Subject: Holder for our boring heads on BT40 machines

We sell modular boring heads, and our customers need a shank adapter to run them in machining centres with MAS 403 BT40 spindles. We expect to sell 2,000 a year.

The spindle side must suit that standard throughout: taper, drive keys, changer gripper and an M16 pull stud with a 17 mm pilot. The drawbar pulls with up to 15.5 kN. The heads exist and can't change. Each has a 64 mm shoulder and a ground spigot, 36 mm h5 and 34 mm long. Two opposed 60-degree conical pockets in the spigot are 12.4 mm across at the mouth and 5.5 mm deep, centred 15.7 mm behind the shoulder. The spigot is otherwise plain.

The worst cut is roughing a 150 mm bore: 2 kN at the edge, 70 mm ahead of the shoulder. Speeds reach 4,000 rpm. The smallest bore is 68 mm, and the holder must be able to follow the head into it. Coolant at 20 bar has to reach the head through the holder.

Please keep the shoulder within 75 mm of the gauge line and the holder under 2 kg, without head or stud. The head's seat should run true to the taper within 0.01 mm. Fitters change heads at the bench with ordinary hand tools, at no more than 40 N m. Expect 20,000 tool changes in a holder's life, wet with water-based coolant.

We are aiming at a works cost of about €70. We are an ordinary tooling maker with grinding, welding, milling, spark erosion, turning and sheet work in house. Outside we can call on foundries, forges, heat treaters, platers, moulders, sintering firms and fastener makers.

## Design

**What the cut does to the joint**

The standard fixes the spindle end and the head fixes the spigot. What is left to design is the metal between them and the way the head is held.

The roughing cut gives 2 kN × 75 mm = 150 N m of torque. At the head's shoulder it bends the joint with 2 kN × 70 mm = 140 N m. At the gauge line the lever grows by the projection, so each extra millimetre there costs 2 N m. Coolant pushes the head off with 2 N/mm² × 1,018 mm² = 2 kN. The joint must stay shut under all of this, because a gaping face is no longer stiff.

**One piece from taper to nose**

A stock arbor with a bolted-on nose would let one arbor serve several heads. The bolted joint needs about 20 mm of extra length. In 64 mm steel that adds 0.5 kg and takes the holder to about 2.1 kg and 85 mm, past both limits. It also adds a second joint to the run-out. The body is therefore one piece.

The flange ends 27 mm from the gauge line. The socket is 38 mm deep, which leaves 4 mm beyond the spigot, and its floor sits level with the flange's front. That gives a projection of 65 mm. The drive slots end at 23 mm, so the socket never passes under them. A nose short enough to overlap them would leave 4.1 mm of metal between the slot floor and the socket's relief.

The nose is 64 mm across, like the head's shoulder. It leaves a 14 mm wall round the socket and 2 mm a side in a 68 mm bore.

**Pulling the head home with two screws**

One screw would be cheaper than two. But its pull acts about 15.5 mm off the axis. The front face is a ring from 38 to 62.4 mm, and it stays shut only while the resultant lies within (62.4² + 38²)/(8 × 62.4) = 10.7 mm of the centre. With a single screw, only the spigot's bearing on the socket wall could keep the far side of the face from opening. Two opposed screws put the pull on the axis, cancel each other's side push and keep the holder symmetrical for speed.

The screws sit 16 mm behind the face and the pockets 15.7 mm. That 0.3 mm makes each cone bear only on the spindle-side flank of its pocket, which wedges the head inward. With no offset, the cone would bear all round and draw nothing.

At 35 N m, with a torque coefficient of 0.22, each screw pushes with 35/(0.22 × 0.012) = 13 kN. With friction of 0.12, a 60-degree cone turns this into 13/tan(30° + 6.8°) = 17 kN of pull, or 34 kN from the pair. Three results follow:

- **Bending:** with coolant on, the face stays shut to 32 kN × 10.7 mm = 340 N m, against 140.
- **Torque on the face:** with coolant on, 32 kN × 0.12 × 25.6 mm = 98 N m.
- **Torque on the cones:** about 75 N m more, so about 170 N m in all against 150. Beyond that, the cones are positive stops in their pockets.

**A special screw instead of a stock one**

A stock cone-point set screw costs less, but its usual 90-degree point does not fit the pocket. At the same thrust it would pull with only 10 kN. I make the screw specially, M12 × 1 with a 60-degree cone and a 6 mm flat. At 5 mm reach the cone is 11.8 mm wide where it enters the pocket, so an M10 screw would bear on only part of the flank. The fine thread has a lead angle of 1.6 degrees, well below its friction angle, so it holds its setting.

The screw is 18 mm long. Clamped, its top lies 1 mm under the nose surface. Backed out 5.5 turns, its point clears the socket by 0.5 mm, the top stands 4.5 mm proud and at least 7.5 mm of thread stays engaged. The key is a 6 mm hexagon.

The screws are 42CrMo4, hardened to 45 HRC and blackened. Plating could embrittle them at that hardness.

**A hard taper with soft threads**

Twenty thousand wet tool changes call for a hard taper, while the drawbar calls for a tough core. Case-hardening steel 20MnCr5 gives both, with 58 HRC on a 0.8 mm case. Nitriding distorts less, but its thinner case would lose much of its depth in grinding.

All three threads are stopped off before carburising. The M12 × 1 thread is only about 0.5 mm deep, so the case would turn it brittle right through. Soft threads are strong enough for the stud: even with only 10 mm engaged, 15,500/(π × 16 × 10 × 0.75) = 41 N/mm² of shear.

**Turning from bar, and room for the wheel**

A forging would save steel. The bar blank weighs at least 3.3 kg and about half becomes swarf, but that is only a few euros' worth. At 2,000 a year and a €70 target it does not justify a die. The body is turned, milled for the slots and cross-drilled. It is then hardened, blackened and ground, in that order, so the ground faces come out bright and to size.

Grinding shapes many of the details:

- A 43.8 mm neck lets the wheel run off the large end of the taper.
- A 62.8 mm band separates the ground rim from the black nose.
- The pilot and socket have reliefs of 17.6 and 37 mm behind their ground lengths.
- Both mouths carry 60-degree centre seats. The taper is ground between these, and the socket and front face are then ground from the taper.

The slots have round ends and 0.5 mm floor radii, as a milling cutter leaves them. Their floors lie 22.6 mm from the axis, just above the taper's largest radius of 22.2 mm.

The M16 tap drill, 14 mm, runs on into the socket. It clears the tap's chips and carries the coolant. The screws are turned from bar and their hexagons broached; 4,000 a year does not call for heading tools.

**Bought parts and assembly**

Nothing is bought but bar, hardening and blackening. The user supplies the stud, head and key.

1. Wash the body and clear stop-off paste and grit from the threads.
2. Gauge the taper, socket, threads and projection.
3. Oil the screws and run them in from outside, point first.
4. Clamp a master spigot, check seating and run-out, and remove it.
5. Oil against rust and pack.

**Check against the brief**

- **BT40 and stud fit:** met as drawn, with a 7/24 taper of 44.45 mm, 16.1 mm slots, a 10 mm groove and M16 behind a 17 mm pilot; each batch is gauged.
- **Head's fit:** met, 36 H6 for the h5 spigot, 38 mm deep for its 34 mm, and cones 5 mm into the 5.5 mm pockets.
- **Shoulder within 75 mm:** met, 65 mm.
- **Under 2 kg:** met, about 1.6 kg.
- **Follows into a 68 mm bore:** met, 64 mm with the screws clamped.
- **Hand tools, 40 N m at most:** met, 35 N m with a hexagon key.
- **Drawbar pull of 15.5 kN:** met, 41 N/mm² of thread shear against roughly 300 in the core, which also covers the stud's preload.
- **Roughing cut:** to be tested. The torque margin is about 15% and rests on assumed friction.
- **Run-out of 0.01 mm:** to be tested. The grinder aims at 0.005 mm.
- **4,000 rpm:** to be tested for balance with a head; the holder itself is symmetrical.
- **Coolant at 20 bar:** to be tested. The faces close metal to metal, but the two screw threads open into the socket without a seal and may weep.
- **20,000 wet changes:** to be tested. Black oxide protects only while oiled, and the ground faces are bare, so oiling must be agreed with the buyer.
- **€70:** not costed; machine times and outside work must be priced before release. Bar stock, only two kinds of piece, and a nose left unground on its outside all serve it.

The hardest-worked spot is the soft clamp thread. The cone's side load averages 17,000/(12 × 12) = 118 N/mm² over it. Since the load acts 8.7 mm from the thread's middle, the peak is about 630 N/mm², and the thread may bed in: the core yields at roughly 540 to 700. Before release it needs relief, such as a hardened threaded bush. Repeated clamping must then show whether it lasts.

Nothing keeps the screws captive, so the holder must never spin without a head. That stays open until a stop for them is drawn. A head with a cross pin in its spigot will not seat.

design.py (build123d, millimetres) builds the pieces and their assembly, and ends with product, the parts list, where each made piece names the folder of its shop programs. Its other words: bodies: what moves as one, the first standing still; joints: a tree, each at 0 in the pose drawn; order: each copy with the way it comes from, and how far; show: about six seconds of the product at work; stands: false if it is held, hung or bolted down; mounted: what a wall, door or bench holds; comes_out: pulls right out; part_of: the larger machine; yearly: how many are made in a year; spec: the ratings, loads, sizes and flows of such a product.

FILE: design.py
from math import radians, tan

from build123d import *


# BT40 taper, MAS 403; z runs from the gauge line toward the boring head
GAUGE_D = 44.45
TAPER = 7 / 24
TAPER_L = 65.4
TAIL_CHAMFER = 0.7
NECK_D = 43.8
NECK_RAMP = 0.5
NECK_FILLET = 0.6
CENTRE_ANGLE = 60  # seats in the mouths of pilot and socket, on which the taper is ground

# BT40 flange with the tool changer's groove, MAS 403
FLANGE_D = 63  # h8
FLANGE_BACK = 2
FLANGE_FRONT = 27
FLANGE_CHAMFER = 0.5
GROOVE_Z = 16.6
GROOVE_W = 10
GROOVE_D = 53
GROOVE_ANGLE = 60
GROOVE_ROOT_W = GROOVE_W - (FLANGE_D - GROOVE_D) * tan(radians(GROOVE_ANGLE / 2))

# Two BT40 drive slots, MAS 403; heights count from the axis
SLOT_W = 16.1  # H12
SLOT_L = 21
SLOT_FLOOR = 22.6  # +0 -0.2
SLOT_CENTRE = FLANGE_BACK + SLOT_L - SLOT_W / 2
SLOT_FILLET = 0.5
LEAD_IN = 0.7
LEAD_IN_FROM = 23.6
SIDE_CHAMFER_FROM = 29.5
END_CHAMFER_FROM = 30.4

# BT40 pull stud seat, MAS 403
PILOT_D = 17  # H8
PILOT_L = 6.5
PILOT_MOUTH_D = 18
PILOT_RELIEF_D = 17.6
PILOT_DEPTH = 9
STUD_D, STUD_PITCH = 16, 2
STUD_DEPTH = 35
COOLANT_D = STUD_D - STUD_PITCH  # the tap drill runs on into the socket

# Nose with the LBK6 socket for the boring head's 36 mm spigot; head and pull stud are sold apart
PROJECTION = 65
NOSE_D = 64
NOSE_BACK = 29.5
NOSE_CHAMFER = 0.8
RUN_OUT_D = 62.8  # band between the ground flange and the nose
SOCKET_D = 36  # H6
SOCKET_DEPTH = 38
SOCKET_L = 35  # ground length
SOCKET_MOUTH_D = 38
SOCKET_RELIEF_D = 37
RELIEF_ANGLE = 30
RELIEF_FILLET = 0.5

# Two opposed clamp screws M12 x 1 for a 6 mm hexagon key, ISO 2936
SCREW_D, SCREW_PITCH = 12, 1
SCREW_Z = PROJECTION - 16
SCREW_SINK_D = 13.5
SCREW_L = 18
SCREW_CHAMFER = 0.8
NEAR_PROUD, FAR_PROUD = 3.5, -0.5  # tops above the nose
RELEASED, CLAMPED = -0.5, 5  # reach of the points into the socket
POINT_D, POINT_ANGLE = 6, 60  # cone that wedges the spigot home
POINT_L = (SCREW_D - POINT_D) / 2 / tan(radians(POINT_ANGLE / 2))
KEY_AF = 6.08  # ISO 4026: 6.02 to 6.14
KEY_DEPTH = 8
KEY_HOLE_D, KEY_HOLE_DEPTH, DRILL_POINT = 6.2, 9.5, 140  # broach's pilot, with chip room under the hexagon
KEY_HOLE_TIP = KEY_HOLE_D / 2 / tan(radians(DRILL_POINT / 2))
NEAR_TURN, FAR_TURN = 15, 40


def taper_radius(z):
    return (GAUGE_D + TAPER * z) / 2


def ramp(d1, d2, angle=RELIEF_ANGLE):
    """Length of the slope that leads from one diameter to another."""
    return abs(d2 - d1) / 2 / tan(radians(angle))


PILOT_SEAT_L = ramp(PILOT_D, PILOT_MOUTH_D, CENTRE_ANGLE / 2)
SOCKET_SEAT_L = ramp(SOCKET_D, SOCKET_MOUTH_D, CENTRE_ANGLE / 2)


def corner(sketch, r, z):
    return sketch.vertices().sort_by_distance((r, z, 0))[0]


def make_drive_slot():
    """The room of one drive slot, on the +x side."""
    rim = FLANGE_D / 2
    with BuildPart() as slot:
        with BuildSketch(Plane.YZ.offset(SLOT_FLOOR)):
            SlotCenterToCenter(2 * SLOT_CENTRE, SLOT_W, rotation=90)
        extrude(amount=rim - SLOT_FLOOR)
        fillet(slot.edges().group_by(Axis.X)[0], SLOT_FILLET)
        # Lead-in for the spindle's key
        with BuildSketch(Plane.YZ.offset(LEAD_IN_FROM)):
            with Locations((0, FLANGE_BACK)):
                Trapezoid(SLOT_W + 2 * LEAD_IN, LEAD_IN, 45, align=(Align.CENTER, Align.MIN))
        extrude(amount=rim - LEAD_IN_FROM)
        # Chamfers along the sides and round the end
        side, end = rim - SIDE_CHAMFER_FROM, rim - END_CHAMFER_FROM
        with BuildSketch():
            with Locations((rim - side / 2, 0)):
                Trapezoid(SLOT_W + 2 * side, side, 45, rotation=90)
        extrude(amount=SLOT_CENTRE)
        with Locations(Plane.YZ.offset(rim - end / 2) * Pos(0, SLOT_CENTRE)):
            Cone(SLOT_W / 2, SLOT_W / 2 + end, end)
    return slot.part


def make_body():
    tail, floor = -TAPER_L, PROJECTION - SOCKET_DEPTH
    drive_slot = make_drive_slot()
    with BuildPart() as body:
        # Taper, neck, flange and nose
        with BuildSketch(Plane.XZ) as outside:
            Polygon((0, tail), (taper_radius(tail), tail), (GAUGE_D / 2, 0),
                    (NECK_D / 2, NECK_RAMP), (NECK_D / 2, FLANGE_BACK), (FLANGE_D / 2, FLANGE_BACK),
                    (FLANGE_D / 2, GROOVE_Z - GROOVE_W / 2), (GROOVE_D / 2, GROOVE_Z - GROOVE_ROOT_W / 2),
                    (GROOVE_D / 2, GROOVE_Z + GROOVE_ROOT_W / 2), (FLANGE_D / 2, GROOVE_Z + GROOVE_W / 2),
                    (FLANGE_D / 2, FLANGE_FRONT), (RUN_OUT_D / 2, FLANGE_FRONT + ramp(FLANGE_D, RUN_OUT_D)),
                    (RUN_OUT_D / 2, NOSE_BACK - ramp(NOSE_D, RUN_OUT_D)), (NOSE_D / 2, NOSE_BACK),
                    (NOSE_D / 2, PROJECTION), (0, PROJECTION), align=None)
            chamfer(corner(outside, taper_radius(tail), tail), TAIL_CHAMFER)
            fillet(corner(outside, NECK_D / 2, FLANGE_BACK), NECK_FILLET)
            chamfer(corner(outside, FLANGE_D / 2, FLANGE_BACK), FLANGE_CHAMFER)
            chamfer(corner(outside, NOSE_D / 2, PROJECTION), NOSE_CHAMFER)
        revolve(axis=Axis.Z)
        # Stud seat, coolant hole and socket; each ground bore has a centre seat before it and a relief behind it
        with BuildSketch(Plane.XZ) as inside:
            Polygon((0, tail), (PILOT_MOUTH_D / 2, tail), (PILOT_D / 2, tail + PILOT_SEAT_L),
                    (PILOT_D / 2, tail + PILOT_L), (PILOT_RELIEF_D / 2, tail + PILOT_L + ramp(PILOT_D, PILOT_RELIEF_D)),
                    (PILOT_RELIEF_D / 2, tail + PILOT_DEPTH), (STUD_D / 2, tail + PILOT_DEPTH + (PILOT_RELIEF_D - STUD_D) / 2),
                    (STUD_D / 2, tail + STUD_DEPTH), (COOLANT_D / 2, tail + STUD_DEPTH),
                    (COOLANT_D / 2, floor), (SOCKET_RELIEF_D / 2, floor),
                    (SOCKET_RELIEF_D / 2, PROJECTION - SOCKET_L - ramp(SOCKET_D, SOCKET_RELIEF_D)),
                    (SOCKET_D / 2, PROJECTION - SOCKET_L), (SOCKET_D / 2, PROJECTION - SOCKET_SEAT_L),
                    (SOCKET_MOUTH_D / 2, PROJECTION), (0, PROJECTION), align=None)
            fillet(corner(inside, SOCKET_RELIEF_D / 2, floor), RELIEF_FILLET)
        revolve(axis=Axis.Z, mode=Mode.SUBTRACT)
        with PolarLocations(0, 2):
            add(drive_slot, mode=Mode.SUBTRACT)
        # Threads for the clamp screws, a quarter turn from the slots
        with PolarLocations(0, 2), Locations(Plane.XZ.offset(NOSE_D / 2) * Pos(0, SCREW_Z)):
            CounterSinkHole(SCREW_D / 2, SCREW_SINK_D / 2, depth=NOSE_D / 2, counter_sink_angle=90)
    return body.part


def make_clamp_screw():
    with BuildPart() as screw:
        with BuildSketch(Plane.XZ) as outside:
            Polygon((0, -SCREW_L), (POINT_D / 2, -SCREW_L), (SCREW_D / 2, POINT_L - SCREW_L), (SCREW_D / 2, 0), (0, 0), align=None)
            chamfer(corner(outside, SCREW_D / 2, 0), SCREW_CHAMFER)
        revolve(axis=Axis.Z)
        # Drilled pilot, then the broached hexagon
        with BuildSketch(Plane.XZ):
            Polygon((0, -KEY_HOLE_DEPTH - KEY_HOLE_TIP), (KEY_HOLE_D / 2, -KEY_HOLE_DEPTH), (KEY_HOLE_D / 2, 0), (0, 0), align=None)
        revolve(axis=Axis.Z, mode=Mode.SUBTRACT)
        with BuildSketch():
            RegularPolygon(KEY_AF / 2, 6, major_radius=False)
        extrude(amount=-KEY_DEPTH, mode=Mode.SUBTRACT)
    return screw.part


AXIS_HEIGHT = NOSE_D / 2
WALL = (NOSE_D - SOCKET_D) / 2
NEAR_TOP = [SCREW_Z, -NOSE_D / 2 - NEAR_PROUD, AXIS_HEIGHT]
FAR_TOP = [SCREW_Z, NOSE_D / 2 + FAR_PROUD, AXIS_HEIGHT]
CUTTING_EDGE = [PROJECTION + 70, -75, AXIS_HEIGHT]  # of a 70 mm head that bores 150
OFF_OUTSIDE, OFF_INSIDE = POINT_L - WALL, SCREW_L  # reach at which a screw leaves its thread


def wound(proud, reach):
    """Degrees that bring the point of a screw which stands so proud that far into the socket."""
    return 360 * (proud + WALL + reach - SCREW_L) / SCREW_PITCH


def both_screws(near, far):
    return {"near clamp": wound(NEAR_PROUD, near), "far clamp": wound(FAR_PROUD, far)}


if __name__ == "__main__":
    assembly = Compound(children=[
        Location((0, 0, AXIS_HEIGHT), (0, 90, 0)) * make_body(),  # Body-1
        Location(NEAR_TOP, (90, 0, NEAR_TURN)) * make_clamp_screw(),  # Clamp screw-1
        Location(FAR_TOP, (-90, 0, FAR_TURN)) * make_clamp_screw(),  # Clamp screw-2
    ])

product = {
    "name": "BT40 boring head shank, LBK6 x 65",
    "yearly": 2000,
    "part_of": "machining centre",
    "pieces": {
        # Black oxide, ground bright on taper, rim, groove, end faces, pilot and socket; given one finish
        "Body": {"folder": "body", "material": "case-hardening steel 20MnCr5", "finish": "steel", "threads": [
            *({"male": False, "d": SCREW_D, "pitch": SCREW_PITCH, "from": [0, side * NOSE_D / 2, SCREW_Z],
               "to": [0, side * SOCKET_D / 2, SCREW_Z]} for side in (-1, 1)),
            {"male": False, "d": STUD_D, "pitch": STUD_PITCH, "from": [0, 0, PILOT_DEPTH - TAPER_L], "to": [0, 0, STUD_DEPTH - TAPER_L]}]},
        "Clamp screw": {"folder": "clamp_screw", "material": "alloy steel 42CrMo4", "finish": "blackened steel", "threads": [
            {"male": True, "d": SCREW_D, "pitch": SCREW_PITCH, "from": [0, 0, 0], "to": [0, 0, POINT_L - SCREW_L]}]},
    },
    "bodies": {"holder": ["Body-1"], "near screw": ["Clamp screw-1"], "far screw": ["Clamp screw-2"]},
    # The pockets in a head's spigot stop the screws; with no head they come off their threads either way
    "joints": [{"name": f"{side} clamp", "type": "screw", "on": "holder", "moves": f"{side} screw", "at": top, "axis": [0, inward, 0],
                "pitch": SCREW_PITCH, "range": [wound(proud, OFF_OUTSIDE), wound(proud, OFF_INSIDE)], "comes_out": True}
               for side, top, inward, proud in (("near", NEAR_TOP, 1, NEAR_PROUD), ("far", FAR_TOP, -1, FAR_PROUD))],
    "order": [{"put": ["Body-1"]}, {"put": ["Clamp screw-1"], "from": [0, -1, 0], "travel": SCREW_L},
              {"put": ["Clamp screw-2"], "from": [0, 1, 0], "travel": SCREW_L}],
    "show": [{"move": both_screws(OFF_OUTSIDE, RELEASED), "seconds": 2}, {"move": both_screws(CLAMPED, CLAMPED), "seconds": 2.5},
             {"move": both_screws(RELEASED, RELEASED), "seconds": 1.5}],
    "stands": False,
    "mounted": ["Body-1"],  # drawn into the spindle by the user's pull stud
    "spec": {
        "size": [TAPER_L + PROJECTION, NOSE_D + NEAR_PROUD, NOSE_D],
        "grams": 1600,
        "mates": [["Body-1", "BT40 holder"], ["Body-1", "BT40 stud seat"],
                  ["Body-1", "LBK6 socket 36", [PROJECTION, 0, AXIS_HEIGHT], [1, 0, 0]]],
        "loads": [{"on": "Body-1", "newtons": 15500, "way": [-1, 0, 0], "at": [STUD_DEPTH / 2 - TAPER_L, 0, AXIS_HEIGHT]},  # drawbar
                  {"on": "Body-1", "newtons": 2000, "way": [0, 0, -1], "at": CUTTING_EDGE},  # roughing cut, 150 N m
                  *({"joint": joint, "newton_metres": 35} for joint in ("near clamp", "far clamp"))],
        "flows": [{"of": "coolant", "bar": 20, "bore": 10, "in": [PILOT_L / 2 - TAPER_L, 0, AXIS_HEIGHT],
                   "out": [PROJECTION - SOCKET_L, 0, AXIS_HEIGHT]}],
    },
}
